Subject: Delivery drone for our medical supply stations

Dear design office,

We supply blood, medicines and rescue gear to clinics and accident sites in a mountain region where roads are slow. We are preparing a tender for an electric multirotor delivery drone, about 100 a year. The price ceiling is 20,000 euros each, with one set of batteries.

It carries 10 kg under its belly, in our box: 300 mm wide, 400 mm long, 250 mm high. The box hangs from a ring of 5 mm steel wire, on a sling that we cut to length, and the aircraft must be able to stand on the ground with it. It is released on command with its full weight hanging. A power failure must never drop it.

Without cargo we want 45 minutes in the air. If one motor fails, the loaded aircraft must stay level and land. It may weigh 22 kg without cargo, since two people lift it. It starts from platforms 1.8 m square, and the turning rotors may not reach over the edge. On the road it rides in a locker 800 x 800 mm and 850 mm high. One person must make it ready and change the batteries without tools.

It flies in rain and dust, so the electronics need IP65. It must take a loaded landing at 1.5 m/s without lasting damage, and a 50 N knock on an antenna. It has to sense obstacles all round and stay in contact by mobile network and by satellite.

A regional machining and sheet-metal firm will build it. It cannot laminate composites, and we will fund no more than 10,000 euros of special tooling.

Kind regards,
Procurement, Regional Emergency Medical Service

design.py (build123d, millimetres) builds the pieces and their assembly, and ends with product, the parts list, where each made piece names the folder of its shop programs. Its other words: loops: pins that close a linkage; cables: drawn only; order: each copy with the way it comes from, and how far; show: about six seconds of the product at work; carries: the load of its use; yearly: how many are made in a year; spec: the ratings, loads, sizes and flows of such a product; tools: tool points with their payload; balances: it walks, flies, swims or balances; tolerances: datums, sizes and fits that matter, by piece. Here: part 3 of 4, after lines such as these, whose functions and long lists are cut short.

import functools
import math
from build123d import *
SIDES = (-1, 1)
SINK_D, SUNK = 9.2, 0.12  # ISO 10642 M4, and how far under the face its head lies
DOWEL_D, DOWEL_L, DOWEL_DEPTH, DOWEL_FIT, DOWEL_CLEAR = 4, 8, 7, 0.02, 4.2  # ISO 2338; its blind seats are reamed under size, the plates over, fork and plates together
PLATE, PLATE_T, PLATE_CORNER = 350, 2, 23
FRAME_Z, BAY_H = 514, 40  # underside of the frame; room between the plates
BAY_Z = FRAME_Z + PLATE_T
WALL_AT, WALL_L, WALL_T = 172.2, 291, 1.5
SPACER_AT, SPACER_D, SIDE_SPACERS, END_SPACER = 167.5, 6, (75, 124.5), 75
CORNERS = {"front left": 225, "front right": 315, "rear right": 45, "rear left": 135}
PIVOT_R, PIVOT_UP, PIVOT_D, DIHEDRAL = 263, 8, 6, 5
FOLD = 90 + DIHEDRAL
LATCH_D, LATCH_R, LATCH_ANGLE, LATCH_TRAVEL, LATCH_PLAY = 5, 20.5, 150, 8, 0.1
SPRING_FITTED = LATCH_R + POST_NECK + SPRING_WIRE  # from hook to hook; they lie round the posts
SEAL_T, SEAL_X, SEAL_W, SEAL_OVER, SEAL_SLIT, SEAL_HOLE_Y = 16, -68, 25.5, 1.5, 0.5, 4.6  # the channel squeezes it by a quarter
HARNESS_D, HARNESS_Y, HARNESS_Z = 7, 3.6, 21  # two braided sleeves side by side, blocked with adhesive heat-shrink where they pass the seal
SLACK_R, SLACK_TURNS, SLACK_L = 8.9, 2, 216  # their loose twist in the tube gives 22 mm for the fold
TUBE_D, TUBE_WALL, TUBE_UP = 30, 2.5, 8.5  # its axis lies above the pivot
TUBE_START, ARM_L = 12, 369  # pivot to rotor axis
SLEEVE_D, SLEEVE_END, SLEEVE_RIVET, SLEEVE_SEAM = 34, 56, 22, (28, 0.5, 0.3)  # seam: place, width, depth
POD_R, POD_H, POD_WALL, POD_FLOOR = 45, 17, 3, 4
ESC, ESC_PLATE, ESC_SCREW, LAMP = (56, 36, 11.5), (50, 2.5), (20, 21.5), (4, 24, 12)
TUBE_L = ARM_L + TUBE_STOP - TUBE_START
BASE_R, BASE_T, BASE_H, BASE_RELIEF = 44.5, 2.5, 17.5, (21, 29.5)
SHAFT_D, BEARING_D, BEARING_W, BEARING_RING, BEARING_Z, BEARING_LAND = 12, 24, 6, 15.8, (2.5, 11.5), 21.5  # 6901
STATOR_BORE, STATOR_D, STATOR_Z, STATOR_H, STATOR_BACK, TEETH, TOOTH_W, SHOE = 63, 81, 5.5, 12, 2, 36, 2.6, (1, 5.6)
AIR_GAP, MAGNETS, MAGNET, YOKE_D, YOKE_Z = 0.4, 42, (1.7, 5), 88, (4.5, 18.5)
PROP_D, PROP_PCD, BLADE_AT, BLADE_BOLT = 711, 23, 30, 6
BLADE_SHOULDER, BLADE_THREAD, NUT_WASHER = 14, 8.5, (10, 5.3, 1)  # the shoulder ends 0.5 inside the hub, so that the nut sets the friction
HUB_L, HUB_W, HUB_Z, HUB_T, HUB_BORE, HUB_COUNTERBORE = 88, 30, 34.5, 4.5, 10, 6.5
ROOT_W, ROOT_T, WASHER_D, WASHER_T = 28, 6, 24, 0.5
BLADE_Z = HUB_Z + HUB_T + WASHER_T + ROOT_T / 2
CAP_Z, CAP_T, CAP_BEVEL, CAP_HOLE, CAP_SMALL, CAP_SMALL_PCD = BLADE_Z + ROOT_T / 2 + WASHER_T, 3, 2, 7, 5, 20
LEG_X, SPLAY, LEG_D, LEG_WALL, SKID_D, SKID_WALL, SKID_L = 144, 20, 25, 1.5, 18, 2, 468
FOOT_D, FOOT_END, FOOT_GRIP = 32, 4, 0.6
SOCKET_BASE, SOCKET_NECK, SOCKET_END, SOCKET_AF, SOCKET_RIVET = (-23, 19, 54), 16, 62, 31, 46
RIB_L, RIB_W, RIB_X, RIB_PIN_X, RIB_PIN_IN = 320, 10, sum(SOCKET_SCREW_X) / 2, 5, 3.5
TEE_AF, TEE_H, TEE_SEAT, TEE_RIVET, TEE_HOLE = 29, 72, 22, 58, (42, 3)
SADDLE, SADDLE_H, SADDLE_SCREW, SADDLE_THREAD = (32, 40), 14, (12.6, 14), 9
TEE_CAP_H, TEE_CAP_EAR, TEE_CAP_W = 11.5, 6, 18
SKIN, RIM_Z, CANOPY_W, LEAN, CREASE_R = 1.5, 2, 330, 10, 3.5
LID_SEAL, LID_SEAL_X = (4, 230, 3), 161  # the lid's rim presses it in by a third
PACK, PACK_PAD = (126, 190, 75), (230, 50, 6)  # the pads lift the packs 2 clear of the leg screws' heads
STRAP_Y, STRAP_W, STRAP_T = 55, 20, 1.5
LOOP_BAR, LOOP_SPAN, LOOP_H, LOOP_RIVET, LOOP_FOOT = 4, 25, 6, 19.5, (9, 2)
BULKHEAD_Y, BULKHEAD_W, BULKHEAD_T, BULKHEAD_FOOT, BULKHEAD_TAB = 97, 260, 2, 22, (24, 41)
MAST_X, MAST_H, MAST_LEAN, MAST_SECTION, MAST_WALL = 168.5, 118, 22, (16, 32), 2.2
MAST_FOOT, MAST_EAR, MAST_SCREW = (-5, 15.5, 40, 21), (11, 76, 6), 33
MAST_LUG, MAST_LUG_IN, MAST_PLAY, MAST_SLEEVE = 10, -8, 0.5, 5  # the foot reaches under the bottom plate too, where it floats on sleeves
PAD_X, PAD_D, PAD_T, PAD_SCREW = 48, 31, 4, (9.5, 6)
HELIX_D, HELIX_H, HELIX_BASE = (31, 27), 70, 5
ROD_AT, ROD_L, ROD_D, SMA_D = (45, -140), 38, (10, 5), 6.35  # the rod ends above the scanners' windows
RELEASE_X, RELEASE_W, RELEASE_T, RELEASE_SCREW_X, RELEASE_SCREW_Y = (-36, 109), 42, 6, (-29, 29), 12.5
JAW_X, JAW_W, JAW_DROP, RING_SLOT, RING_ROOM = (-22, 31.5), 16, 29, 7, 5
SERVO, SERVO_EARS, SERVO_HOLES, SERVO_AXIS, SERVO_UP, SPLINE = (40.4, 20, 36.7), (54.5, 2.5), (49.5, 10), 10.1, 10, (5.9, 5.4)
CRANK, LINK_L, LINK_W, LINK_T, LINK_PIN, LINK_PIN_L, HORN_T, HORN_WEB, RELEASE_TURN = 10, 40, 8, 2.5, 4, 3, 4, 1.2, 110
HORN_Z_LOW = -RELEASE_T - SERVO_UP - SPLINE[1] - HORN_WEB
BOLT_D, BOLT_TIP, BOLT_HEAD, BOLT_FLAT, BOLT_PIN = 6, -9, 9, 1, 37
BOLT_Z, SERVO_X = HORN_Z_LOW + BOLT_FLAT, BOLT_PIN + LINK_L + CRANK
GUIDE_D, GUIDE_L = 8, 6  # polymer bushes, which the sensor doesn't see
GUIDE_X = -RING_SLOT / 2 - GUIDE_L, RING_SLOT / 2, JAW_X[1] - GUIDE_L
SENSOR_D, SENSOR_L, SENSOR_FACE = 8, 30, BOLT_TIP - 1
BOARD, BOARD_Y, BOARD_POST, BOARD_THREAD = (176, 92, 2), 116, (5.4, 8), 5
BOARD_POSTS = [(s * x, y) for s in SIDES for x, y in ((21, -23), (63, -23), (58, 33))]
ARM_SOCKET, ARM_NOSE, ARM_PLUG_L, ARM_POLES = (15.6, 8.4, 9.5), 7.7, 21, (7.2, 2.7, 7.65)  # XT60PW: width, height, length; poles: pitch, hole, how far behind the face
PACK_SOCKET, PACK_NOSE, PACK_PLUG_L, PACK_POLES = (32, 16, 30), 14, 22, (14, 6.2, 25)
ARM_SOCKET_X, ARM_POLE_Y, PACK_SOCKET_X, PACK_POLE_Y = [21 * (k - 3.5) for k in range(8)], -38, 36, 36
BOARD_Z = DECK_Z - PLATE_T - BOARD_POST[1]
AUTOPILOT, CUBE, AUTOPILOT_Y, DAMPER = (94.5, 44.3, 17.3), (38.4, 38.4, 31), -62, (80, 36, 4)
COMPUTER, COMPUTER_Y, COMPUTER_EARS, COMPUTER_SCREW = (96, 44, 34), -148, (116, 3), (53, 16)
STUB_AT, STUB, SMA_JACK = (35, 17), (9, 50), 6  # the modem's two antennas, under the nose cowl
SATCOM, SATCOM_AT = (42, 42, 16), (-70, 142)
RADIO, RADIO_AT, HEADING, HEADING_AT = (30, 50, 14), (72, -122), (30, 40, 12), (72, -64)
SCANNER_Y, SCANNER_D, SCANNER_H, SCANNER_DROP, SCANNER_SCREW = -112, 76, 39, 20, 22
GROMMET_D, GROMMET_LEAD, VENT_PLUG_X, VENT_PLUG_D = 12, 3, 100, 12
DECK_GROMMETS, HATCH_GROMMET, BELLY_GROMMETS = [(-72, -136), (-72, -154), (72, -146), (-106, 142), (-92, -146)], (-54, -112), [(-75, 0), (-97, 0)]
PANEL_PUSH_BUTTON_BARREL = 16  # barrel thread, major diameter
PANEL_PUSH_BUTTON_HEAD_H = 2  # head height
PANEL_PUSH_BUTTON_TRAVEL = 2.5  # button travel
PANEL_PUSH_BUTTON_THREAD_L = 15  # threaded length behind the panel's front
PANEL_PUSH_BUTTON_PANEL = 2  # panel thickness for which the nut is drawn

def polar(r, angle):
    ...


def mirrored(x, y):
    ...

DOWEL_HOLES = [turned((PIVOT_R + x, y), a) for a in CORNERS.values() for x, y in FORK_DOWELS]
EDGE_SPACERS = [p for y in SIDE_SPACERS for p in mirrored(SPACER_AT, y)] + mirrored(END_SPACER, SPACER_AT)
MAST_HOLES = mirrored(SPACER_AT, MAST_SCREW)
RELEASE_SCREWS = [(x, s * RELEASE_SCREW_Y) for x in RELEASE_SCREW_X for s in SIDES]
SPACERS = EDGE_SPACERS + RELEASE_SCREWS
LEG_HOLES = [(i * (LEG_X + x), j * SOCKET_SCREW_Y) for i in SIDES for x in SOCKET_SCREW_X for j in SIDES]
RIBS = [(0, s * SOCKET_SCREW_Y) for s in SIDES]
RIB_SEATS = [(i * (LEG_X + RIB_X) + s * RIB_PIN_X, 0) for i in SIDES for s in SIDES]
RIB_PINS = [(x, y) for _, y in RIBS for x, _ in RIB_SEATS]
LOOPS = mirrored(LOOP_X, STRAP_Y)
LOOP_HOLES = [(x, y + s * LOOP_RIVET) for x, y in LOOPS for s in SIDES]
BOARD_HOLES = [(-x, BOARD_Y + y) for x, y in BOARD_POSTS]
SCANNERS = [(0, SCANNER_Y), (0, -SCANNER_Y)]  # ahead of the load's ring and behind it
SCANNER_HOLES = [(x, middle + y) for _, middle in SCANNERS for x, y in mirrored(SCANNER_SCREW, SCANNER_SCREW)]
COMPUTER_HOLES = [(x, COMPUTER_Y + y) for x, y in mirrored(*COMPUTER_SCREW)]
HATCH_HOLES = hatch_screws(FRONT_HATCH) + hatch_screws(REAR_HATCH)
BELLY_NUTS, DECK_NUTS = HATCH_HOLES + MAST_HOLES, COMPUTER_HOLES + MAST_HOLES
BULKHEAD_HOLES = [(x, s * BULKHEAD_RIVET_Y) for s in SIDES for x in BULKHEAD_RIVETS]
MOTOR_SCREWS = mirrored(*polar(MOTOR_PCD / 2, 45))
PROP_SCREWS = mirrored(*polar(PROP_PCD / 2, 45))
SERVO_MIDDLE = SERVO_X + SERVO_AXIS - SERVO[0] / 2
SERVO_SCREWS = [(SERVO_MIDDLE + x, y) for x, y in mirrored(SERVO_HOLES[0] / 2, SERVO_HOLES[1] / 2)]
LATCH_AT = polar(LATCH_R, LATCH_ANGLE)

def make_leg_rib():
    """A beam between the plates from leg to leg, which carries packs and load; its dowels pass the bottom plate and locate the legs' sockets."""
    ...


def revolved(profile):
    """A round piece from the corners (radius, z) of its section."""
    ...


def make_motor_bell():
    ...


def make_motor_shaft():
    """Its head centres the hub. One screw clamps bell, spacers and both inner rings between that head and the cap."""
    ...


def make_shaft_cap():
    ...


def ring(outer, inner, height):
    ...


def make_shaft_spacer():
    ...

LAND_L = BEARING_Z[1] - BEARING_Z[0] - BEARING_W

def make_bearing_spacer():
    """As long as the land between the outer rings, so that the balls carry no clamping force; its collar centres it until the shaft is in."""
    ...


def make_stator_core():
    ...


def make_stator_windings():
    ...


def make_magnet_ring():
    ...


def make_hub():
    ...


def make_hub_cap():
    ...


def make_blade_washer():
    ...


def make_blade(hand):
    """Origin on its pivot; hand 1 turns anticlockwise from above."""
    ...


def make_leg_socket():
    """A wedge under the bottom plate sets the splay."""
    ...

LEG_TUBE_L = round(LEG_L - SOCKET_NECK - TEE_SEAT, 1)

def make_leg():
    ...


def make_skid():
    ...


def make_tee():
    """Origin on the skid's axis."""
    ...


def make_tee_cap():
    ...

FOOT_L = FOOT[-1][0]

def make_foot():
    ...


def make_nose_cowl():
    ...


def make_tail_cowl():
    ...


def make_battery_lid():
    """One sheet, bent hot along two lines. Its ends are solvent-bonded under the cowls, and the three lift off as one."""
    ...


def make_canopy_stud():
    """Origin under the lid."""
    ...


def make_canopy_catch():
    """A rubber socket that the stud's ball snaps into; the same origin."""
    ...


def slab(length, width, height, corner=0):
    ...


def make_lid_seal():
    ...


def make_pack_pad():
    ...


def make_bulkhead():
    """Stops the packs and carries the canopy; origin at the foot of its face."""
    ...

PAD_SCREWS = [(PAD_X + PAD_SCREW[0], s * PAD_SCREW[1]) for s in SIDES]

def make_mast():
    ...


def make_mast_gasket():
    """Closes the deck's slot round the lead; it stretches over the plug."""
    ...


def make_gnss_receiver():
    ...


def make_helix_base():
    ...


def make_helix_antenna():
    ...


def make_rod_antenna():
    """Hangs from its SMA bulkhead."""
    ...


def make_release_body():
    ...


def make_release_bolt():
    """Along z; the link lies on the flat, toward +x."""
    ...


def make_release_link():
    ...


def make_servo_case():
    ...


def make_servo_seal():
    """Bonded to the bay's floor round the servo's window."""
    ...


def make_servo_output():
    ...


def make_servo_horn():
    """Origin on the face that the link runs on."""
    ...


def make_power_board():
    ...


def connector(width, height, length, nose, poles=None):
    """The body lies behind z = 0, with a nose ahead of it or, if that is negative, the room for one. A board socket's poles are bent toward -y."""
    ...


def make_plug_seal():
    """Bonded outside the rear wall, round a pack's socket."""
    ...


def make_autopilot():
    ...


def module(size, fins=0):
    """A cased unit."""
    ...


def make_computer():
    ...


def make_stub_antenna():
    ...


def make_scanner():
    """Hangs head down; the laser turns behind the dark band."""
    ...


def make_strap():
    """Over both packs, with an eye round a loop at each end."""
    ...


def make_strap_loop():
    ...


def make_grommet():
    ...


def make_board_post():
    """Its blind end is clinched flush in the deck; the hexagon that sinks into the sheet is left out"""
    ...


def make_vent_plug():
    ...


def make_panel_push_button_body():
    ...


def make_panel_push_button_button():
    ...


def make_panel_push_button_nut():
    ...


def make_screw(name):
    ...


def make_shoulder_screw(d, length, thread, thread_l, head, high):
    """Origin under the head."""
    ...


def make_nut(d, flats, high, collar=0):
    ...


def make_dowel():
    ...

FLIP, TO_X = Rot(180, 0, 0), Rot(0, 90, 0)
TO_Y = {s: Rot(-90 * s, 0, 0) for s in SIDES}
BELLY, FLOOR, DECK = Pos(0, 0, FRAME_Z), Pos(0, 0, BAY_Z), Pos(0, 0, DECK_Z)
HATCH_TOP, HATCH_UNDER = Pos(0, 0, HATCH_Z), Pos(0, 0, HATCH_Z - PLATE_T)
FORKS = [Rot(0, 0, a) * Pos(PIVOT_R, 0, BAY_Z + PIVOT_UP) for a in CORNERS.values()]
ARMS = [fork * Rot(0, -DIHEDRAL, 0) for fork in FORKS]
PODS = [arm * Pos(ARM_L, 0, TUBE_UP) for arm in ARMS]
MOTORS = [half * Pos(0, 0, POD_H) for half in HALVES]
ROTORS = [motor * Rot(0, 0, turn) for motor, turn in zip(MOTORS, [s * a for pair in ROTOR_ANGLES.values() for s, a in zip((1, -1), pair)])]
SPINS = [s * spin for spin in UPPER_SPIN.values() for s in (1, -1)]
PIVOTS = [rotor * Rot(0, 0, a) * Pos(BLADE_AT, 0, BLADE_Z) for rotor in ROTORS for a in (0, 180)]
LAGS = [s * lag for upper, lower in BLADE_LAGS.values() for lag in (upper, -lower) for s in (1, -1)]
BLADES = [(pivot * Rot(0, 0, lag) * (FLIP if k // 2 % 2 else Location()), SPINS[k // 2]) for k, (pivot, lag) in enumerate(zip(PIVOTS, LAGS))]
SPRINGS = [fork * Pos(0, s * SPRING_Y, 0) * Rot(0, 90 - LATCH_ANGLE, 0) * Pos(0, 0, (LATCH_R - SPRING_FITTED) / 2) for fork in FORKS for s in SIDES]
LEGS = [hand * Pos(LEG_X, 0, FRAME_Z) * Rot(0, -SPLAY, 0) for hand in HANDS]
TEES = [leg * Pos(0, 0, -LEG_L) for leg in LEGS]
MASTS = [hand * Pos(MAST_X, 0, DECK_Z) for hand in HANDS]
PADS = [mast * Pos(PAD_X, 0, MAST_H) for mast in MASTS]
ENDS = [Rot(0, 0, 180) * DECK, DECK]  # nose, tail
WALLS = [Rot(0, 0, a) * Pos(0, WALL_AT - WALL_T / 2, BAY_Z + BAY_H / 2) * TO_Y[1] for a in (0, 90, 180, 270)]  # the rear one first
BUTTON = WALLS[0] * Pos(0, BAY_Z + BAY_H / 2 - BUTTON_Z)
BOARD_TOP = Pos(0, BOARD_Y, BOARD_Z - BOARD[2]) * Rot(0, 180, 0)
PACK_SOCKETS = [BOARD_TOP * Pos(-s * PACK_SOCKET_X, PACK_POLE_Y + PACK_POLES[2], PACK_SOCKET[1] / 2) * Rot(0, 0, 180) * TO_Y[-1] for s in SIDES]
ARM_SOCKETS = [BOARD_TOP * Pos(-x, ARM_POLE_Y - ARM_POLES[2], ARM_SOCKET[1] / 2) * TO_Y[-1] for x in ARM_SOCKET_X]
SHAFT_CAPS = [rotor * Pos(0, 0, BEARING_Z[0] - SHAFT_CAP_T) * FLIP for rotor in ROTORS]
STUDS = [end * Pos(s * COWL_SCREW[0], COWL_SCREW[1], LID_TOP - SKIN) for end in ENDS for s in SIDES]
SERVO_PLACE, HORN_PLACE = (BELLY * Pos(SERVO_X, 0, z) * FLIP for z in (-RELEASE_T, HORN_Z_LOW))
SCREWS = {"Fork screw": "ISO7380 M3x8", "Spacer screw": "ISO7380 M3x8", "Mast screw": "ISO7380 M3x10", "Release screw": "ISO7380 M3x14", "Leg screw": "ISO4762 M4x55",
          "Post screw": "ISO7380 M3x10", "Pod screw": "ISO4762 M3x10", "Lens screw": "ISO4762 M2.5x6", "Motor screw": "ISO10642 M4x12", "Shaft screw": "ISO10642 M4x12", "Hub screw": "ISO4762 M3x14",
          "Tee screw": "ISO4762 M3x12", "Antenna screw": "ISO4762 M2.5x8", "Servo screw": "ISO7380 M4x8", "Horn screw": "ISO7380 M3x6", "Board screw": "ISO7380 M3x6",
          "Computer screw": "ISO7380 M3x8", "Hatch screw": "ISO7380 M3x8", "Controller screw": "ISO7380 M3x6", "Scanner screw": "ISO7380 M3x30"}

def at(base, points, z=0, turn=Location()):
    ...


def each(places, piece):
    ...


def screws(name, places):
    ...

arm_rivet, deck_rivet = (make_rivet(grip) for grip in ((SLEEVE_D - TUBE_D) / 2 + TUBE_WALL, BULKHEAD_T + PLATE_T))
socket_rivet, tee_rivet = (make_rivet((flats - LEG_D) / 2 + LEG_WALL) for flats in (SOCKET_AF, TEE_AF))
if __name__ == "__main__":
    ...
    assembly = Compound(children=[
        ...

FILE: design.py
        *screws("Motor screw", [p for motor in MOTORS for p in at(motor, MOTOR_SCREWS, SUNK - POD_FLOOR, FLIP)]),  # Motor screw
        *each([motor * Pos(0, 0, STATOR_Z) for motor in MOTORS], make_stator_core()),  # Stator core
        *each([motor * Pos(0, 0, STATOR_Z) for motor in MOTORS], make_stator_windings()),  # Stator windings
        *each([motor * Pos(0, 0, z) for motor in MOTORS for z in BEARING_Z], ring(BEARING_D, BEARING_RING + 0.4, BEARING_W)),  # Bearing outer ring
        *each([motor * Pos(0, 0, z) for motor in MOTORS for z in BEARING_Z], ring(BEARING_RING, SHAFT_D, BEARING_W)),  # Bearing inner ring
        *each(ROTORS, make_motor_bell()),  # Motor bell
        *each([rotor * Pos(0, 0, YOKE_Z[0]) for rotor in ROTORS], make_magnet_ring()),  # Magnet ring
        *each(ROTORS, make_motor_shaft()),  # Motor shaft
        *each([rotor * Pos(0, 0, BASE_H) for rotor in ROTORS], make_shaft_spacer()),  # Shaft spacer
        *each([rotor * Pos(0, 0, BEARING_Z[1] - LAND_L / 2) for rotor in ROTORS], make_bearing_spacer()),  # Bearing spacer
        *each(SHAFT_CAPS, make_shaft_cap()),  # Shaft cap
        *screws("Shaft screw", [cap * Pos(0, 0, -SUNK) for cap in SHAFT_CAPS]),  # Shaft screw
        *each(ROTORS, make_hub()),  # Hub
        *screws("Hub screw", [p for rotor in ROTORS for p in at(rotor, PROP_SCREWS, HUB_Z + HUB_T)]),  # Hub screw
        *each([rotor * Pos(0, 0, CAP_Z) for rotor in ROTORS], make_hub_cap()),  # Hub cap
        *each([pivot * Pos(0, 0, z) for pivot in PIVOTS for z in (-ROOT_T / 2 - WASHER_T, ROOT_T / 2)], make_blade_washer()),  # Blade washer
        *each([place for place, spin in BLADES if spin > 0], make_blade(1)),  # Blade CCW
        *each([place for place, spin in BLADES if spin < 0], make_blade(-1)),  # Blade CW
        *each([pivot * Pos(0, 0, CAP_Z + CAP_T - BLADE_Z) for pivot in PIVOTS], make_shoulder_screw(BLADE_BOLT, BLADE_SHOULDER, 5, BLADE_THREAD, 10, 4.5)),  # Blade bolt
        *each([pivot * Pos(0, 0, HUB_Z - BLADE_Z) * FLIP for pivot in PIVOTS], ring(*NUT_WASHER)),  # Nut washer
        *each([pivot * Pos(0, 0, HUB_Z - NUT_WASHER[2] - BLADE_Z) * FLIP for pivot in PIVOTS], make_nut(5, 8, 4.7, 1.5)),  # Blade nut
        *each(LEGS, make_leg_socket()),  # Leg socket
        *each(at(FLOOR, RIBS), make_leg_rib()),  # Leg rib
        *each(at(FLOOR, RIB_PINS, RIB_PIN_IN - DOWEL_L), make_dowel()),  # Rib dowel
        *screws("Leg screw", at(DECK, LEG_HOLES)),  # Leg screw
        *each([tee * Pos(0, 0, TEE_SEAT) for tee in TEES], make_leg()),  # Leg
        *each([leg * Pos(0, s * SOCKET_AF / 2, -SOCKET_RIVET) * TO_Y[s] for leg in LEGS for s in SIDES], socket_rivet),  # Socket rivet
        *each(TEES, make_tee()),  # Tee
        *each([tee * Pos(0, s * TEE_AF / 2, TEE_RIVET) * TO_Y[s] for tee in TEES for s in SIDES], tee_rivet),  # Tee rivet
        *each(TEES, make_tee_cap()),  # Tee cap
        *screws("Tee screw", [p for tee in TEES for p in at(tee, mirrored(*SADDLE_SCREW), -TEE_CAP_EAR, FLIP)]),  # Tee screw
        *each([tee * Pos(0, -SKID_L / 2, 0) * TO_Y[1] for tee in TEES], make_skid()),  # Skid
        *each([tee * TO_Y[s] * Pos(0, 0, SKID_L / 2 + FOOT_END - FOOT_L) for tee in TEES for s in SIDES], make_foot()),  # Foot
        ENDS[0] * make_nose_cowl(),  # Nose cowl-1
        ENDS[1] * make_tail_cowl(),  # Tail cowl-1
        DECK * make_battery_lid(),  # Battery lid-1
        *each(at(DECK, [(s * LID_SEAL_X, 0) for s in SIDES]), make_lid_seal()),  # Lid seal
        *each(STUDS, make_canopy_stud()),  # Canopy stud
        *each([stud * Pos(0, 0, 2 * SKIN) for stud in STUDS], make_shoulder_screw(3, 2 * SKIN, 2, 4, 5, 2)),  # Cowl screw
        *each([end * Pos(0, BULKHEAD_Y, 0) for end in ENDS], make_bulkhead()),  # Bulkhead
        *each(STUDS, make_canopy_catch()),  # Canopy catch
        *each(at(DECK, BULKHEAD_HOLES, BULKHEAD_T), deck_rivet),  # Bulkhead rivet
        *each(at(DECK, [(0, s * STRAP_Y) for s in SIDES]), make_pack_pad()),  # Pack pad
        *each(at(DECK, [(s * PACK[0] / 2, 0) for s in SIDES], PACK_PAD[2]), slab(*PACK, corner=5)),  # Battery pack
        *each(at(DECK, [(0, s * STRAP_Y) for s in SIDES]), make_strap()),  # Strap
        *each(at(DECK, LOOPS), make_strap_loop()),  # Strap loop
        *each(at(DECK, LOOP_HOLES, LOOP_FOOT[1]), deck_rivet),  # Loop rivet
        *each(MASTS, make_mast()),  # Mast
        *each(MASTS, make_mast_gasket()),  # Mast gasket
        *each(at(BELLY, MAST_HOLES, turn=FLIP), ring(MAST_SLEEVE, 3.2, MAST_EAR[2])),  # Mast sleeve
        *screws("Mast screw", at(DECK, MAST_HOLES, MAST_EAR[2]) + at(BELLY, MAST_HOLES, -MAST_EAR[2], FLIP)),  # Mast screw
        PADS[0] * make_gnss_receiver(),  # GNSS receiver-1
        PADS[1] * make_helix_base(),  # Helix base-1
        PADS[1] * Pos(0, 0, HELIX_BASE) * make_helix_antenna(),  # Helix antenna-1
        *screws("Antenna screw", [p for mast in MASTS for p in at(mast, PAD_SCREWS, MAST_H - PAD_T, FLIP)]),  # Antenna screw
        HATCH_UNDER * Pos(*ROD_AT) * make_rod_antenna(),  # Rod antenna-1
        HATCH_TOP * Pos(*ROD_AT) * make_nut(SMA_D, 8, 2),  # Antenna nut-1
        BELLY * make_release_body(),  # Release body-1
        *screws("Release screw", at(BELLY, RELEASE_SCREWS, -RELEASE_T, FLIP)),  # Release screw
        *each([BELLY * Pos(x, 0, BOLT_Z) * TO_X for x in GUIDE_X], ring(GUIDE_D, BOLT_D, GUIDE_L)),  # Bolt bush
        BELLY * Pos(0, 0, BOLT_Z) * TO_X * make_release_bolt(),  # Release bolt-1
        BELLY * Pos(BOLT_PIN + LINK_L / 2, 0, HORN_Z_LOW - (LINK_PIN_L + LINK_T) / 2) * make_release_link(),  # Release link-1
        *each(at(BELLY, [(BOLT_PIN, 0), (BOLT_PIN + LINK_L, 0)], HORN_Z_LOW - LINK_PIN_L, FLIP), make_shoulder_screw(LINK_PIN, LINK_PIN_L, 3, HORN_T, 7, 3)),  # Link pin
        SERVO_PLACE * make_servo_case(),  # Servo case-1
        SERVO_PLACE * make_servo_output(),  # Servo output-1

        FLOOR * Pos(SERVO_MIDDLE, 0) * make_servo_seal(),  # Servo seal-1
        HORN_PLACE * make_servo_horn(),  # Servo horn-1
        HORN_PLACE * make_screw(SCREWS["Horn screw"]),  # Horn screw-1
        *screws("Servo screw", at(BELLY, SERVO_SCREWS, -RELEASE_T - SERVO_EARS[1], FLIP)),  # Servo screw
        BELLY * Pos(SENSOR_FACE - SENSOR_L, 0, BOLT_Z) * TO_X * revolved([(0, 0), (SENSOR_D / 2, 0), (SENSOR_D / 2, SENSOR_L), (0, SENSOR_L)]),  # Bolt sensor-1
        BELLY * Pos(JAW_X[0] - 4, 0, BOLT_Z) * TO_X * make_nut(SENSOR_D, 13, 4),  # Sensor nut-1
        BOARD_TOP * Pos(0, 0, -BOARD[2]) * make_power_board(),  # Power board-1
        *each(at(Pos(0, 0, BOARD_Z), BOARD_HOLES), make_board_post()),  # Board post
        *screws("Board screw", at(BOARD_TOP, BOARD_POSTS)),  # Board screw
        *each(PACK_SOCKETS, connector(*PACK_SOCKET, -PACK_NOSE, PACK_POLES)),  # Pack socket
        *each(ARM_SOCKETS, connector(*ARM_SOCKET, ARM_NOSE, ARM_POLES)),  # Arm socket
        *each([socket * FLIP for socket in PACK_SOCKETS], connector(*PACK_SOCKET[:2], PACK_PLUG_L, PACK_NOSE)),  # Pack plug
        *each([socket * Pos(0, 0, WALL_AT + WALL_T / 2 - socket.position.Y) for socket in PACK_SOCKETS], make_plug_seal()),  # Plug seal
        *each([socket * FLIP for socket in ARM_SOCKETS], connector(*ARM_SOCKET[:2], ARM_PLUG_L, -ARM_NOSE)),  # Arm plug
        HATCH_TOP * Pos(0, AUTOPILOT_Y) * slab(*DAMPER, corner=4),  # Damper pad-1
        HATCH_TOP * Pos(0, AUTOPILOT_Y, DAMPER[2]) * make_autopilot(),  # Flight controller-1
        HATCH_TOP * Pos(*RADIO_AT) * module(RADIO, fins=5),  # Radio-1
        HATCH_TOP * Pos(*HEADING_AT) * module(HEADING),  # Heading receiver-1
        DECK * Pos(0, COMPUTER_Y) * make_computer(),  # Mission computer-1
        *each([DECK * Pos(s * STUB_AT[0], COMPUTER_Y - COMPUTER[1] / 2, STUB_AT[1]) * TO_Y[-1] for s in SIDES], make_stub_antenna()),  # Modem antenna
        DECK * Pos(*SATCOM_AT) * module(SATCOM),  # Satellite modem-1
        *screws("Computer screw", at(DECK, COMPUTER_HOLES, COMPUTER_EARS[1])),  # Computer screw
        *each(at(HATCH_UNDER, SCANNERS, -SCANNER_DROP, FLIP), make_scanner()),  # Laser scanner
        *each(at(HATCH_UNDER, SCANNER_HOLES, -SCANNER_DROP), ring(SPACER_D, 3.2, SCANNER_DROP)),  # Scanner post
        *screws("Scanner screw", at(HATCH_TOP, SCANNER_HOLES)),  # Scanner screw
        *each(at(HATCH_UNDER, [HATCH_GROMMET]) + at(BELLY, BELLY_GROMMETS) + at(DECK, DECK_GROMMETS, -PLATE_T), make_grommet()),  # Grommet
        BUTTON * Pos(0, 0, WALL_T) * make_panel_push_button_body(),  # Arming switch-1
        BUTTON * Pos(0, 0, WALL_T) * make_panel_push_button_button(),  # Arming button-1
        BUTTON * Pos(0, 0, PANEL_PUSH_BUTTON_PANEL) * make_panel_push_button_nut(),  # Switch nut-1
        WALLS[0] * Pos(VENT_PLUG_X, 0, WALL_T) * make_vent_plug(),  # Vent plug-1
        WALLS[0] * Pos(VENT_PLUG_X, 0, 0) * FLIP * make_nut(VENT_PLUG_D, 17, 4),  # Vent nut-1
    ])


# ---------------------------------------------------------------- the product
def point(place, x=0, y=0, z=0):
    return [round(v, 3) for v in (place * Pos(x, y, z)).position]


def way(place, x=0, y=0, z=1):
    return [round(v, 6) for v in ((place * Pos(x, y, z)).position - place.position).normalized()]


def of(piece, owner=0, count=1):
    """The copies of a piece that belong to one arm, motor or leg."""
    return [f"{piece}-{owner * count + k + 1}" for k in range(count)]


def one(piece, owner=0):
    return f"{piece}-{owner + 1}"


def made(material, finish, **more):
    return {"material": material, "finish": finish, **more}


def bought(name, material, finish, grams, **more):
    return {"bought": name, "material": material, "finish": finish, "grams": grams, **more}


def thread(d, pitch, start, end, male=False):
    return {"male": male, "d": d, "pitch": pitch, "from": list(start), "to": list(end)}


def tapped(points, depth, d=3, pitch=0.5):
    return [thread(d, pitch, (x, y, 0), (x, y, depth)) for x, y in points]


ALLOY, HARD_ALLOY, STAINLESS, PIN_STEEL = "aluminium 6061-T6", "aluminium 7075-T6", "stainless steel 303", "stainless steel 420"
BLACK, CARBON, GREY = "black anodised", "#2e3033 paint", "#b4c0c8 plastic"
MADE = {
    "Bottom plate": made(ALLOY, BLACK), "Top plate": made(ALLOY, BLACK), "Wall": made(ALLOY, BLACK), "Rear wall": made(ALLOY, BLACK), "Front hatch": made(ALLOY, BLACK), "Rear hatch": made(ALLOY, BLACK),
    "Front gasket": made("foam", "black foam"), "Rear gasket": made("foam", "black foam"), "Plug seal": made("rubber EPDM", "black rubber"),
    "Servo seal": made("rubber EPDM", "black rubber"), "Mast gasket": made("rubber EPDM", "black rubber"),
    "Fork": made(HARD_ALLOY, BLACK), "Arm sleeve": made(HARD_ALLOY, BLACK), "Harness seal": made("foam", "black foam"),
    "Pivot pin": made(PIN_STEEL, "stainless steel"), "Latch bolt": made(PIN_STEEL, "stainless steel"), "Spring post": made(STAINLESS, "stainless steel"),
    "Latch spring": made("stainless steel 304", "blackened steel"),
    "Upper pod": made(ALLOY, BLACK), "Lower pod": made(ALLOY, BLACK), "Lens": made("acrylic", "#4a4a44 plastic"), "Lead seal": made("rubber EPDM", "black rubber"),
    "Motor base": made(ALLOY, BLACK), "Motor bell": made(ALLOY, BLACK), "Motor shaft": made(PIN_STEEL, "stainless steel"), "Shaft spacer": made(ALLOY, "aluminium"),
    "Bearing spacer": made(STAINLESS, "stainless steel"), "Shaft cap": made(STAINLESS, "stainless steel"), "Canopy stud": made(STAINLESS, "stainless steel"),
    "Hub": made(HARD_ALLOY, BLACK), "Hub cap": made(HARD_ALLOY, BLACK), "Blade washer": made("acetal (POM)", "black plastic"),
    "Leg socket": made(ALLOY, BLACK), "Leg rib": made(ALLOY, "aluminium"), "Tee": made(ALLOY, BLACK), "Tee cap": made(ALLOY, BLACK),
    "Foot": made("rubber EPDM", "black rubber"),
    "Nose cowl": made("ASA", GREY), "Tail cowl": made("ASA", GREY), "Battery lid": made("ASA", GREY), "Lid seal": made("foam", "black foam"),
    "Bulkhead": made("aluminium 5052-H32", BLACK), "Pack pad": made("rubber EPDM", "black rubber"), "Mast": made("PA12", "black plastic"),
    "Release body": made(ALLOY, BLACK), "Release bolt": made(PIN_STEEL, "stainless steel"), "Release link": made(HARD_ALLOY, BLACK),
    "Power board": made("FR4", "green"),
}
MOTOR_KIT = "frameless outrunner motor 8112, 120 KV, 36 slots, 42 poles, 50 V 38 A"
SERVO_NAME, SWITCH_NAME = "waterproof digital servo, standard size, 12 V, 180 deg, 4 N m", "panel push button 16 mm, latching, flush, two break contacts, 3 A"
RIVET = bought("blind rivet 4 x 8, dome, stainless, grip 2.5 to 4.5", "stainless steel 304", "stainless steel", 1.4, set=True)
DECK_RIVET = bought("closed-end blind rivet 4 x 9.5, dome, aluminium, grip 3 to 5", "aluminium AlMg3.5", "aluminium", 0.8, set=True)
DOWEL, CFRP = {"bought": f"ISO2338 {DOWEL_D}x{DOWEL_L}", "finish": "stainless steel"}, "carbon fibre and epoxy"
HELIX_NAME, ROD_NAME = "helical GNSS antenna 28 mm on its flange base, MMCX lead", "short rod antenna 900 MHz, 38 mm, with SMA bulkhead and nut"
BOUGHT = {
    # Black screws are class 12.9. Screws in metal threads take medium threadlocker, and the bearings' outer rings retaining compound; these are not listed as joins
    # Cowl and lens screws have a dry nylon patch instead, since the liquid cracks ASA and acrylic.
    **{name: {"bought": size, "finish": "blackened steel" if name in ("Leg screw", "Mast screw", "Hub screw") else "stainless steel"} for name, size in SCREWS.items()},
    "Spacer": bought("aluminium round spacer M3 x 40, threaded, outside 6", "aluminium", BLACK, 2.3, threads=tapped([(0, 0)], BAY_H)),
    "Board post": bought("self-clinching standoff M3 x 10, blind, barrel 5.4, steel", "zinc steel", "zinc steel", 1.5, threads=tapped([(0, 0)], BOARD_THREAD)),
    "Mast sleeve": bought("aluminium round spacer M3 x 6, plain, outside 5", "aluminium", BLACK, 0.2), "Fork dowel": DOWEL, "Rib dowel": DOWEL,
    "Arm tube": bought(f"roll-wrapped carbon tube 30 x 25, cut to {TUBE_L} and drilled", CFRP, CARBON, 102),
    "Leg": bought(f"roll-wrapped carbon tube 25 x 22, cut to {LEG_TUBE_L:.0f} and drilled", CFRP, CARBON, 84),
    "Skid": bought(f"roll-wrapped carbon tube 18 x 14, cut to {SKID_L}", CFRP, CARBON, 73),
    "Bolt bush": bought("self-lubricating polymer bush 6 x 8 x 6", "acetal with PTFE", "yellow plastic", 0.2),
    "Scanner post": bought("aluminium round spacer M3 x 20, plain, outside 6", "aluminium", BLACK, 1.1),
    "Pivot bush": bought("flanged composite bush 6 x 8 x 4, flange 12", "mild steel strip with sintered bronze and PTFE lining", "tin-plated steel", 1.1),
    "Sleeve rivet": RIVET, "Pod rivet": RIVET, "Socket rivet": RIVET, "Tee rivet": RIVET, "Bulkhead rivet": DECK_RIVET, "Loop rivet": DECK_RIVET,
    "Stator core": bought(MOTOR_KIT, "laminated silicon steel", "steel", 108), "Stator windings": bought(MOTOR_KIT, "copper, varnished", "copper", 68),
    "Magnet ring": bought(MOTOR_KIT, "steel ring with neodymium magnets", "nickel", 84),
    "Bearing outer ring": {"bought": "BEARING 6901"}, "Bearing inner ring": {"bought": "BEARING 6901"},
    "Speed controller": bought("field-oriented speed controller 60 A, 50 V, opto-isolated PWM input, potted, IP67", "potted circuit board", "black plastic", 55),
    "Phase plug": bought("keyed three-pole plug with 3.5 mm bullets, 40 A, sealed", "PA6 and gilded brass", "yellow plastic", 3),
    "Navigation lamp": bought("LED navigation lamp module 5 V 1 W", "potted circuit board", "white plastic", 3),
    "Blade CCW": bought("folding propeller blade 28 x 9.4 inch, CCW, carbon", CFRP, "#24262b paint", 42),
    "Blade CW": bought("folding propeller blade 28 x 9.4 inch, CW, carbon", CFRP, "#24262b paint", 42),
    "Blade bolt": bought("shoulder screw 6 x 14, M5, stainless", "stainless steel", "stainless steel", 6.7, threads=[thread(5, 0.8, (0, 0, -BLADE_SHOULDER), (0, 0, -BLADE_SHOULDER - BLADE_THREAD), True)]),
    "Cowl screw": bought("shoulder screw 3 x 3, M2, black stainless", "stainless steel", "blackened steel", 0.5, threads=[thread(2, 0.4, (0, 0, -3), (0, 0, -7), True)]),
    "Canopy catch": bought("rubber socket for a 7 mm ball stud, 12 mm hole, 2 mm panel, pull-off 45 N", "rubber EPDM", "black rubber", 1.7),
    "Blade nut": {"bought": "ISO7040 M5", "finish": "stainless steel"}, "Nut washer": {"bought": "ISO7089 M5", "finish": "stainless steel"}, "Frame nut": {"bought": "CLINCH M3"}, "Sensor nut": {"bought": "ISO4035 M8x1"},
    "Battery pack": bought("high-density lithium-polymer battery pack 12S 44.4 V 20 Ah, 128 A for seconds, with protection board, fuse and thermistor", "lithium pouch cells", "#1c2a55 plastic", 3660),
    "Strap": bought("hook-and-loop battery strap 20 x 600", "fabric, nylon webbing", "black fabric", 13, flexible=True),
    "Strap loop": bought("footman loop for a 20 mm strap, stainless", "stainless steel 304", "stainless steel", 6),
    "GNSS receiver": bought("RTK GNSS receiver with compass, 68 mm, 5 V 1 W", "plastic case", "#30353b plastic", 60, threads=tapped([(x - PAD_X, y) for x, y in PAD_SCREWS], 4.5, 2.5, 0.45)),
    "Helix base": bought(HELIX_NAME, "aluminium", "aluminium", 9, threads=tapped([(x - PAD_X, y) for x, y in PAD_SCREWS], 4.5, 2.5, 0.45)),
    "Helix antenna": bought(HELIX_NAME, "plastic case", "#4b4f4e plastic", 25),
    "Rod antenna": bought(ROD_NAME, "plastic-covered wire", "black plastic", 7, threads=[thread(SMA_D, 0.706, (0, 0, 0), (0, 0, 9), True)]),
    "Antenna nut": bought("SMA panel nut 1/4-36", "brass", "gold", 0.5, threads=tapped([(0, 0)], 2, SMA_D, 0.706)),
    "Link pin": bought("shoulder screw 4 x 3, M3, stainless", "stainless steel", "stainless steel", 1.3, threads=[thread(3, 0.5, (0, 0, -LINK_PIN_L), (0, 0, -LINK_PIN_L - HORN_T), True)]),
    "Servo case": bought(SERVO_NAME, "pa6, glass-filled", "black plastic", 78),
    "Servo output": bought(SERVO_NAME, "brass", "brass", 1, threads=[thread(3, 0.5, (0, 0, SERVO_UP + SPLINE[1]), (0, 0, SERVO_UP))]),
    "Servo horn": bought("aluminium servo horn, 25 teeth, M3 hole at 10 mm", "aluminium", "aluminium", 1.3, threads=tapped([(-CRANK, 0)], -HORN_T)),
    "Bolt sensor": bought("inductive proximity sensor M8 x 1 x 30, for steel only, 5 V, range 2 mm", "stainless steel", "stainless steel", 12, threads=[thread(SENSOR_D, 1, (0, 0, 0), (0, 0, SENSOR_L), True)]),
    "Pack socket": bought("anti-spark battery socket, AS150 size, right-angle for boards, potted, IP67, 75 A, 150 A for seconds", "PA6 and gilded brass", "black plastic", 22),
    "Pack plug": bought("anti-spark battery plug, AS150 size, for 8 AWG, IP67, 75 A, 150 A for seconds", "PA6 and gilded brass", "black plastic", 22),
    "Arm socket": bought("XT60PW-F right-angle board socket, 30 A, 60 A for seconds", "PA6 and gilded brass", "yellow plastic", 3.5),
    "Arm plug": bought("XT60H-M cable plug, 30 A, 60 A for seconds", "PA6 and gilded brass", "yellow plastic", 4),
    "Damper pad": bought("self-adhesive vibration damping foam pad 80 x 36 x 4", "foam", "grey foam", 3),
    "Flight controller": bought("flight controller with three inertial units on its carrier board, 5 V 3 W", "cased circuit board", "orange plastic", 75),
    "Radio": bought("telemetry radio 900 MHz, 5 V 2 W", "aluminium case", "aluminium", 35),
    "Heading receiver": bought("RTK GNSS receiver for the second antenna, 5 V 0.5 W", "aluminium case", "aluminium", 20),
    "Mission computer": bought("mission computer with 4G/5G modem, finned case, IP65, 12 V 10 W", "aluminium case", "aluminium", 190,
                               threads=[thread(SMA_D, 0.706, *[(s * STUB_AT[0], -COMPUTER[1] / 2 - out, STUB_AT[1]) for out in (0, SMA_JACK)], True) for s in SIDES]),
    "Modem antenna": bought("4G/5G stub antenna 50 mm, SMA", "plastic-covered wire", "black plastic", 6, threads=tapped([(0, 0)], SMA_JACK + 1, SMA_D, 0.706)),
    "Satellite modem": bought("satellite modem with patch antenna, IP65, 5 V 2 W", "plastic case", "white plastic", 40),
    "Laser scanner": bought("360 degree laser scanner, 30 m, IP65, 5 V 2 W", "plastic case", "black plastic", 190, threads=tapped(mirrored(SCANNER_SCREW, SCANNER_SCREW), 9)),
    "Grommet": bought("split sealing grommet for one 3 mm lead, 12 mm hole, 2 mm panel, IP65", "rubber", "black rubber", 0.9),
    "Arming switch": bought(SWITCH_NAME, "stainless steel 304", "stainless steel", 14, threads=[thread(PANEL_PUSH_BUTTON_BARREL, 1, (0, 0, 0), (0, 0, -PANEL_PUSH_BUTTON_THREAD_L), True)]),
    "Arming button": bought(SWITCH_NAME, "stainless steel 304", "stainless steel", 1.5),
    "Vent plug": bought("screw-in membrane vent M12 x 1.5, IP67", "PA6", "black plastic", 1.8, threads=[thread(VENT_PLUG_D, 1.5, (0, 0, 0), (0, 0, -9), True)]),
    "Vent nut": bought("gland lock nut M12 x 1.5", "PA6", "black plastic", 0.6, threads=tapped([(0, 0)], 4, VENT_PLUG_D, 1.5)),
    "Switch nut": bought(SWITCH_NAME, "nickel brass", "nickel", 2, threads=[thread(PANEL_PUSH_BUTTON_BARREL, 1, (0, 0, -2), (0, 0, -5))]),
}

ARM_NAMES = list(CORNERS)
ROTOR_NAMES = [f"{arm} {level} rotor" for arm in ARM_NAMES for level in ("upper", "lower")]
BLADE_NAMES = [f"{rotor.removesuffix('rotor')}blade {k}" for rotor in ROTOR_NAMES for k in (1, 2)]
BLADE_COPIES = [one("Blade CCW" if spin > 0 else "Blade CW", sum(other == spin for _, other in BLADES[:k])) for k, (_, spin) in enumerate(BLADES)]
POD_COPIES = [one(half, k) for k in range(len(ARMS)) for half in ("Upper pod", "Lower pod")]
FRAME_NUTS, GROMMETS = of("Frame nut", 0, len(BELLY_NUTS + DECK_NUTS)), of("Grommet", 0, 1 + len(BELLY_GROMMETS + DECK_GROMMETS))
BLADE_FOLD, BLADE_STOWED, TOP_RPM = 91, 80, 3900
POD_THRUST, KNOCK, LANDING = 160, 50, 2200  # N: on full packs; on a mast; on one leg, loaded, at 1.5 m/s
BOLT_PULL, SERVO_RATED, SERVO_STALL = 90, 1.3, 4  # N of dry friction under the full load, with the link's side thrust; N m


def stowed(k):
    """The four blades of an arm, laid back along it."""
    return {BLADE_NAMES[4 * k + n]: s * BLADE_STOWED for n, s in enumerate((1, -1, -1, 1))}


def mechanism():
    bodies, joints, joins, stops, springs, drives = {"frame": ["Bottom plate-1"]}, [], [], [], [], []
    for k, (name, fork) in enumerate(zip(ARM_NAMES, FORKS)):
        arm, latch, sleeve, bolt, pipe = f"{name} arm", f"{name} latch", one("Arm sleeve", k), one("Latch bolt", k), one("Arm tube", k)
        per_arm = {"Arm sleeve": 1, "Pivot bush": 2, "Arm tube": 1, "Sleeve rivet": 2, "Upper pod": 1, "Lower pod": 1, "Pod screw": 8, "Pod rivet": 1, "Lens": 1, "Lens screw": 4,
                   "Navigation lamp": 1, "Speed controller": 2, "Phase plug": 2, "Controller screw": 4, "Lead seal": 2, "Motor base": 2, "Motor screw": 8, "Stator core": 2, "Stator windings": 2, "Bearing outer ring": 4}
        bodies[arm] = [copy for piece, count in per_arm.items() for copy in of(piece, k, count)]
        bodies[latch] = [bolt, *of("Spring post", 2 * k + 1, 2), *of("Post screw", 2 * k + 1, 2)]
        pull = polar(1, LATCH_ANGLE)
        joints += [{"name": latch, "type": "slide", "on": "frame", "moves": latch, "at": point(fork, LATCH_AT[0], 0, LATCH_AT[1]), "axis": way(fork, pull[0], 0, pull[1]), "range": [0, LATCH_TRAVEL]},
                   {"name": f"{name} fold", "type": "hinge", "on": "frame", "moves": arm, "at": point(fork), "axis": way(fork, 0, 1, 0), "range": [0, FOLD],
                    "after": {latch: LATCH_TRAVEL, **stowed(k)}, "holds_by": [bolt, sleeve]}]
        stops += [{"joint": latch, "at": end, "between": [bolt, one("Fork", k)]} for end in (0, LATCH_TRAVEL)]
        stops += [{"joint": f"{name} fold", "at": end, "between": [sleeve, one("Fork", k)]} for end in (0, FOLD)]
        springs += [{"copy": one("Latch spring", n), "from": ["frame", point(SPRINGS[n])], "to": [latch, point(SPRINGS[n], z=SPRING_FITTED)]} for n in (2 * k, 2 * k + 1)]
        joins += [[pipe, sleeve, "glue"], [one("Navigation lamp", k), one("Lens", k), "glue"], [one("Harness seal", k), one("Fork", k), "glue"]]
        joins += [[bush, sleeve, "press"] for bush in of("Pivot bush", k, 2)] + [[dowel, one("Fork", k), "press"] for dowel in of("Fork dowel", k, 2) + of("Fork dowel", len(FORKS) + k, 2)]
    for m, (name, motor) in enumerate(zip(ROTOR_NAMES, MOTORS)):
        per_rotor = {"Motor bell": 1, "Magnet ring": 1, "Motor shaft": 1, "Shaft spacer": 1, "Bearing spacer": 1, "Shaft cap": 1, "Shaft screw": 1, "Bearing inner ring": 2, "Hub": 1, "Hub screw": 4, "Hub cap": 1,
                     "Blade washer": 4, "Blade bolt": 2, "Nut washer": 2, "Blade nut": 2}
        bodies[name] = [copy for piece, count in per_rotor.items() for copy in of(piece, m, count)]
        joints.append({"name": name, "type": "hinge", "on": f"{ARM_NAMES[m // 2]} arm", "moves": name, "at": point(motor, z=BEARING_Z[1]), "axis": way(PODS[m // 2], z=SPINS[m])})
        drives.append({"joint": name, "by": [one("Stator core", m), one("Magnet ring", m)], "rated": 1.9, "peak": 3, "speed": 6 * TOP_RPM, "brake": False})
        joins += [[one("Stator core", m), one("Motor base", m), "glue"], [one("Magnet ring", m), one("Motor bell", m), "glue"], [one("Motor shaft", m), one("Motor bell", m), "press"],
                  [one("Phase plug", m), one("Speed controller", m), "press"]]
        joins += [[ring, one("Motor base", m), "press"] for ring in of("Bearing outer ring", m, 2)]
    for b, (name, pivot, lag) in enumerate(zip(BLADE_NAMES, PIVOTS, LAGS)):
        bodies[name] = [BLADE_COPIES[b]]
        ends = [-BLADE_FOLD - lag, BLADE_FOLD - lag]
        joints.append({"name": name, "type": "hinge", "on": ROTOR_NAMES[b // 2], "moves": name, "at": point(pivot), "axis": way(pivot), "range": ends, "holds_by": [one("Blade washer", 2 * b), BLADE_COPIES[b]]})
        stops += [{"joint": name, "at": end, "between": [BLADE_COPIES[b], one("Hub", b // 2)]} for end in ends]
    bodies |= {"button": ["Arming button-1"], "crank": ["Servo output-1", "Servo horn-1", "Horn screw-1", "Link pin-2"], "link": ["Release link-1"], "bolt": ["Release bolt-1", "Link pin-1"]}
    joints += [{"name": "release", "type": "hinge", "on": "frame", "moves": "crank", "at": point(BELLY, SERVO_X, 0, HORN_Z_LOW), "axis": [0, 0, 1], "range": [0, RELEASE_TURN]},
               {"name": "release link", "type": "hinge", "on": "crank", "moves": "link", "at": point(BELLY, SERVO_X - CRANK, 0, HORN_Z_LOW - 1), "axis": [0, 0, 1]},
               {"name": "release bolt", "type": "slide", "on": "frame", "moves": "bolt", "at": point(BELLY, 10, 0, BOLT_Z), "axis": [1, 0, 0], "range": [0, BOLT_TRAVEL]},
               {"name": "arming", "type": "slide", "on": "frame", "moves": "button", "at": point(BUTTON, z=WALL_T + PANEL_PUSH_BUTTON_HEAD_H), "axis": [0, -1, 0], "range": [0, PANEL_PUSH_BUTTON_TRAVEL]}]
    drives.append({"joint": "release", "by": ["Servo case-1", "Servo output-1"], "rated": SERVO_RATED, "peak": SERVO_STALL, "speed": 300, "brake": False})
    for k in range(len(LEGS)):
        joins += [[one("Leg", k), one("Leg socket", k), "glue"], [one("Leg", k), one("Tee", k), "glue"]]
        joins += [[foot, one("Skid", k), "press"] for foot in of("Foot", k, 2)] + [[catch, one("Bulkhead", k), "snap"] for catch in of("Canopy catch", k, 2)]
        joins += [[one(pad, k), "Top plate-1", "glue"] for pad in ("Lid seal", "Pack pad")] + [[one("Plug seal", k), "Rear wall-1", "glue"], [one("Mast gasket", k), one("Mast", k), "glue"]]
        joins += [[strap, one("Battery pack", k), "tie"] for strap in of("Strap", 0, 2)]  # hook-and-loop straps, pulled tight
    joins += [[one("Strap", k % 2), one("Strap loop", k), "tie"] for k in range(len(LOOPS))]
    joins += [[one("Canopy stud", k), one("Canopy catch", k), "snap"] for k in range(len(STUDS))] + [[f"{end} cowl-1", "Battery lid-1", "glue"] for end in ("Nose", "Tail")]
    joins += [[dowel, one("Leg rib", k), "press"] for k in range(len(RIBS)) for dowel in of("Rib dowel", k, len(RIB_SEATS))]
    joins += [[bush, "Release body-1", "press"] for bush in of("Bolt bush", 0, len(GUIDE_X))] + [["Servo seal-1", "Bottom plate-1", "glue"]]
    joins += [[post, "Top plate-1", "press"] for post in of("Board post", 0, len(BOARD_POSTS))]
    for kind, count in (("Pack", len(PACK_SOCKETS)), ("Arm", len(ARM_SOCKETS))):
        joins += [[one(f"{kind} socket", k), "Power board-1", "solder"] for k in range(count)]
        joins += [[one(f"{kind} plug", k), one(f"{kind} socket", k), "press"] for k in range(count)]  # the sprung contacts hold them, and a hand pulls them
    taped = [(unit, "Front hatch-1") for unit in ("Damper pad-1", "Radio-1", "Heading receiver-1")] + [("Flight controller-1", "Damper pad-1"), ("Satellite modem-1", "Top plate-1")]
    joins += [[*pair, "glue"] for pair in taped]  # double-sided tape, which peels off
    joins += [[f"{end} gasket-1", f"{end} hatch-1", "glue"] for end in ("Front", "Rear")]
    joins += [[wall, plate, "glue"] for wall in ("Rear wall-1", *of("Wall", 0, 3)) for plate in ("Bottom plate-1", "Top plate-1")]  # with adhesive sealant
    joins += [[nut, "Bottom plate-1" if k < len(BELLY_NUTS) else "Top plate-1", "press"] for k, nut in enumerate(FRAME_NUTS)]
    joins += [[grommet, sheet, "snap"] for grommet, sheet in zip(GROMMETS, ["Front hatch-1"] + ["Bottom plate-1"] * len(BELLY_GROMMETS) + ["Top plate-1"] * len(DECK_GROMMETS))]
    return {"bodies": bodies, "joints": joints, "joins": joins, "stops": stops, "springs": springs, "drives": drives}


CRANK_END = polar(CRANK, RELEASE_TURN)
BOLT_TRAVEL = round(CRANK - CRANK_END[0] + LINK_L - math.sqrt(LINK_L**2 - CRANK_END[1] ** 2), 2)
ABOVE, BELOW = [0, 0, 1], [0, 0, -1]


def put(copies, source=None, travel=30):
    step = {"put": [copies] if isinstance(copies, str) else copies}
    return step | {"from": source, "travel": travel} if source else step


def group(name, steps, source, travel):
    return [{"group": name, "steps": steps}, put(f"@{name}", source, travel)]


def pod_half_steps(m):
    out, back = way(MOTORS[m]), way(MOTORS[m], z=-1)
    lower, upper = ([one("Bearing outer ring", 2 * m + n), one("Bearing inner ring", 2 * m + n)] for n in range(2))
    rotor = [put(one("Motor bell", m)), put(one("Magnet ring", m), back), put(one("Motor shaft", m), out, 40), put(one("Shaft spacer", m), back)]
    motor = [put(one("Motor base", m)), put(upper, out, 15), put(one("Bearing spacer", m), back, 15), put(lower, back, 15), put([one("Stator core", m), one("Stator windings", m)], out),
             *group(f"bell {m + 1}", rotor, out, 35), put(one("Shaft cap", m), back, 10), put(one("Shaft screw", m), back, 20)]
    return [put(POD_COPIES[m]), put(one("Lead seal", m), out, 10), *group(f"motor {m + 1}", motor, out, 20), put(of("Motor screw", m, 4), back), put(one("Speed controller", m), back),
            put(of("Controller screw", m, 2), back), put(one("Phase plug", m), way(MOTORS[m], 0, 1, 0), 10)]


def arm_steps(k):
    arm, across = ARMS[k], [way(ARMS[k], 0, s, 0) for s in SIDES]
    steps = [put(one("Arm sleeve", k)), *[put(bush, side, 15) for bush, side in zip(of("Pivot bush", k, 2), across)], put(one("Arm tube", k), way(arm, 1, 0, 0), 55),
             *[put(rivet, side, 15) for rivet, side in zip(of("Sleeve rivet", k, 2), across)]]
    for m in (2 * k + 1, 2 * k):
        steps += group(f"pod half {m + 1}", pod_half_steps(m), way(MOTORS[m]), 30)
    steps += [put(of("Pod screw", k, 8), way(arm)), put(one("Pod rivet", k), way(arm), 15)]
    steps += group(f"lamp {k + 1}", [put(one("Lens", k)), put(one("Navigation lamp", k), way(arm, -1, 0, 0), 10)], way(arm, 1, 0, 0), 20)
    steps = group(f"arm {k + 1}", steps + [put(of("Lens screw", k, 4), way(arm, 1, 0, 0), 15)], way(arm, 1, 0, 0), 50)
    steps.append(put([one("Pivot pin", k), one("Latch bolt", k)], across[1], 42))
    for n, side in enumerate(across):
        posts, post_screws = ([one(piece, 4 * k + n), one(piece, 4 * k + n + 2)] for piece in ("Spring post", "Post screw"))
        steps += [put(posts, side, 14), put(one("Latch spring", 2 * k + n), side, 10), put(post_screws, side, 14)]
    return steps


def propeller_steps(m):
    """Built upside down: the bolts stand in the cap, and each layer is dropped over them."""
    out, back, washers = way(MOTORS[m]), way(MOTORS[m], z=-1), of("Blade washer", m, 4)
    steps = [put(one("Hub cap", m)), put(of("Blade bolt", m, 2), out), put(washers[1::2], back), put(BLADE_COPIES[2 * m:2 * m + 2], back), put(washers[::2], back), put(one("Hub", m), back),
             put(of("Nut washer", m, 2), back, 15), put(of("Blade nut", m, 2), back, 15)]
    return group(f"propeller {m + 1}", steps, out, 20) + [put(of("Hub screw", m, 4), out)]


def leg_steps(k):
    down, ends = way(LEGS[k], z=-1), [way(LEGS[k], 0, s, 0) for s in SIDES]
    steps = [put(one("Leg", k)), put(one("Tee", k), down, 60), *[put(rivet, end, 15) for rivet, end in zip(of("Tee rivet", k, 2), ends)], put(one("Skid", k), down),
             put(one("Tee cap", k), down), put(of("Tee screw", k, 4), down), *[put(foot, end, 40) for foot, end in zip(of("Foot", k, 2), ends)]]
    return group(f"leg {k + 1}", steps, down, 55) + [put(rivet, end, 15) for rivet, end in zip(of("Socket rivet", k, 2), ends)]


def assembly_order():
    under, forward, aft = len(EDGE_SPACERS), [0, -1, 0], [0, 1, 0]
    spacer_screws, low_dowels, top_dowels = of("Spacer screw", 0, under + len(SPACERS)), *(of("Fork dowel", k, len(DOWEL_HOLES)) for k in range(2))
    from_slot = [{"put": [one("Bolt bush", k)], "path": [[way * (RING_SLOT + GUIDE_L) / 2, 0, 0], [0, 0, -15]]} for k, way in ((1, -1), (0, 1))]
    release = [put("Release body-1"), *from_slot, put("Bolt bush-3", [1, 0, 0], 10), put("Release bolt-1", [1, 0, 0], 50), put("Bolt sensor-1", [-1, 0, 0], 20), put("Sensor nut-1", [-1, 0, 0], 25),
               put(["Servo case-1", "Servo output-1"], BELOW, 45),
               put(of("Servo screw", 0, 4), BELOW), put("Servo horn-1", BELOW), put("Horn screw-1", BELOW), put("Release link-1", BELOW), put(of("Link pin", 0, 2), BELOW)]
    board = [put("Power board-1"), put(of("Pack socket", 0, len(PACK_SOCKETS)) + of("Arm socket", 0, len(ARM_SOCKETS)), BELOW)]
    front = [put("Front hatch-1"), put(GROMMETS[0], BELOW, 10), put(of("Scanner screw", 0, 4), ABOVE, 40), put(of("Scanner post", 0, 4), BELOW, 35), put("Laser scanner-1", BELOW),
             put("Rod antenna-1", BELOW), put("Antenna nut-1", ABOVE), put(["Front gasket-1", "Damper pad-1", "Radio-1", "Heading receiver-1"], ABOVE), put("Flight controller-1", ABOVE)]
    switch = [put("Rear wall-1"), put(["Arming switch-1", "Arming button-1"], aft, 40), put(["Vent plug-1", *of("Plug seal", 0, 2)], aft), put(["Switch nut-1", "Vent nut-1"], forward, 40)]
    deck = [put("Top plate-1"), put(FRAME_NUTS[len(BELLY_NUTS):], BELOW, 10), put(of("Board post", 0, len(BOARD_POSTS)) + GROMMETS[3:], ABOVE, 15)]
    for k in range(2):
        deck += group(f"bulkhead {k + 1}", [put(one("Bulkhead", k)), put(of("Canopy catch", k, 2), ABOVE, 15)], ABOVE, 30)
    deck += [put(of("Strap loop", 0, len(LOOPS)), ABOVE), put(of("Bulkhead rivet", 0, len(BULKHEAD_HOLES)) + of("Loop rivet", 0, len(LOOP_HOLES)), ABOVE, 15),
             put("Mission computer-1", forward), put("Satellite modem-1", aft), put(of("Computer screw", 0, 4), ABOVE, 45), put(of("Modem antenna", 0, 2), forward, 15),
             put(of("Pack pad", 0, 2) + of("Lid seal", 0, 2), ABOVE)]
    steps = [put("Bottom plate-1"), put(FRAME_NUTS[:len(BELLY_NUTS)] + ["Servo seal-1"], ABOVE, 10), put(GROMMETS[1:3], BELOW, 10), put(of("Spacer", 0, len(SPACERS)), ABOVE)]
    for k in range(len(FORKS)):
        steps += group(f"fork {k + 1}", [put(one("Fork", k)), put(low_dowels[2 * k:2 * k + 2], BELOW, 10)], ABOVE, 30)
    steps += [put(spacer_screws[:under] + of("Fork screw", 0, 16), BELOW), *group("release", release, BELOW, 40), put(of("Release screw", 0, 4), BELOW),
              put(of("Wall", 0, 3), ABOVE, 45), *group("rear wall", switch, ABOVE, 45)]
    for k in range(len(RIBS)):
        steps += group(f"rib {k + 1}", [put(one("Leg rib", k)), put(of("Rib dowel", k, len(RIB_SEATS)), BELOW, 10)], ABOVE, 45)
    steps += [step for k in range(len(ARMS)) for step in arm_steps(k)] + [put(of("Harness seal", 0, 4), ABOVE, 45)]
    steps += [*group("deck", deck, ABOVE, 30), put(top_dowels, ABOVE, 10), put(spacer_screws[under:] + of("Fork screw", 1, 16), ABOVE), put(of("Leg socket", 0, 2), BELOW), put(of("Leg screw", 0, 8), ABOVE, 60)]
    steps += [step for k in range(len(LEGS)) for step in leg_steps(k)]
    for k, unit in enumerate((["GNSS receiver-1"], ["Helix base-1", "Helix antenna-1"])):
        steps += group(f"mast {k + 1}", [put(one("Mast", k)), put(one("Mast gasket", k), way(MASTS[k], -1, 0, 0), 15), put(unit, ABOVE), put(of("Antenna screw", k, 2), BELOW, 12)], way(MASTS[k], 1, 0, 0), 30)
    steps += [put(of("Mast screw", 0, 4), ABOVE), put(of("Mast sleeve", 0, 4), BELOW, 10), put(of("Mast screw", 1, 4), BELOW),
              {"group": "board", "steps": board}, {"put": ["@board"], "path": [[0, -26, 0], [0, 0, -60]]}, put(of("Board screw", 0, len(BOARD_POSTS)), BELOW, 10),
              put(of("Arm plug", 0, len(ARM_SOCKETS)), forward, 10), *group("front hatch", front, BELOW, 45),
              *group("rear hatch", [put("Rear hatch-1"), put(of("Scanner screw", 1, 4), ABOVE, 40), put(of("Scanner post", 1, 4), BELOW, 35), put("Laser scanner-2", BELOW), put("Rear gasket-1", ABOVE)], BELOW, 20), put(of("Hatch screw", 0, len(HATCH_HOLES)), BELOW)]
    canopy = [put("Battery lid-1"), put(["Nose cowl-1", "Tail cowl-1"], ABOVE, 130), put(of("Canopy stud", 0, len(STUDS)), BELOW), put(of("Cowl screw", 0, len(STUDS)), ABOVE)]
    steps += [*[put(pack, ABOVE, 90) for pack in of("Battery pack", 0, 2)], {"put": of("Strap", 0, 2), "in_place": "threaded"}, *group("canopy", canopy, ABOVE, 130)]
    return steps + [step for m in range(len(MOTORS)) for step in propeller_steps(m)] + [put(of("Pack plug", 0, 2), aft, 20)]


def via(body, place, *stations):
    return [[body, point(place, *spot), way(place, *heading)] for spot, heading in stations]


def cable(d, finish, *runs):
    return {"d": d, "finish": finish, "through": [station for run in runs for station in run]}


ARM_PLUG_Y, ARM_PLUG_Z = point(ARM_SOCKETS[0], z=ARM_PLUG_L)[1], point(ARM_SOCKETS[0])[2] - BAY_Z

def arm_harness(k, s):
    """Power pair and throttle pair of one controller in a braided sleeve. The two sleeves lie loosely twisted in the tube; the fold draws the twist tight."""
    hand, rear = (1 if point(FORKS[k])[0] > 0 else -1), point(FORKS[k])[1] > 0
    inner, outer = ARM_SOCKET_X[6:] if rear else ARM_SOCKET_X[4:6]
    high, route = PIVOT_UP + HARNESS_Z, [((inner + outer) / 2, ARM_PLUG_Y, ARM_PLUG_Z, -90, (outer - inner) / 2)]  # the pair's middle, its heading and half its width
    if rear:
        route += [(91, 22, 26, 0, 6), (119, ARM_PLUG_Y, 27, 90, 4), (119, 106, high, 90, SEAL_HOLE_Y), (126, 126, high, 45, SEAL_HOLE_Y)]
    else:
        route += [(14, 12, 26, -90, 4), (14, -12, 27, -90, 4), (30, -40, 28, -45, 4), (119, -119, high, -45, SEAL_HOLE_Y)]
    bay = []
    for x, y, z, heading, half in route:
        dx, dy = polar(1, heading)
        bay += via("frame", FLOOR, ((hand * x - s * half * dy, y + s * half * hand * dx, z), (hand * dx, dy, 0)))
    y, ahead, arm = s * HARNESS_Y, (1, 0, 0), f"{ARM_NAMES[k]} arm"
    twist, quarters = [], 4 * SLACK_TURNS
    for n in range(quarters + 1):
        r = s * (SLACK_R if 0 < n < quarters else HARNESS_Y)
        side, up = polar(r, 90 * n)
        twist.append(((SLEEVE_END + SLACK_L * n / quarters, side, TUBE_UP + up), (SLACK_L / quarters, *polar(r * math.pi / 2, 90 * n + 90))))
    return cable(HARNESS_D, "black fabric", bay, via("frame", FORKS[k], *[((x, s * SEAL_HOLE_Y, HARNESS_Z), ahead) for x in (SEAL_X, SEAL_X + SEAL_T)], ((-24, y, HARNESS_Z), ahead)),
                 via(arm, ARMS[k], ((TUBE_START, y, TUBE_UP + 5), (1, 0, -0.25)), *twist),
                 via(arm, PODS[k], ((-70, y, 0), ahead), ((-ESC[0] / 2, y, s * 6.5), ahead)))
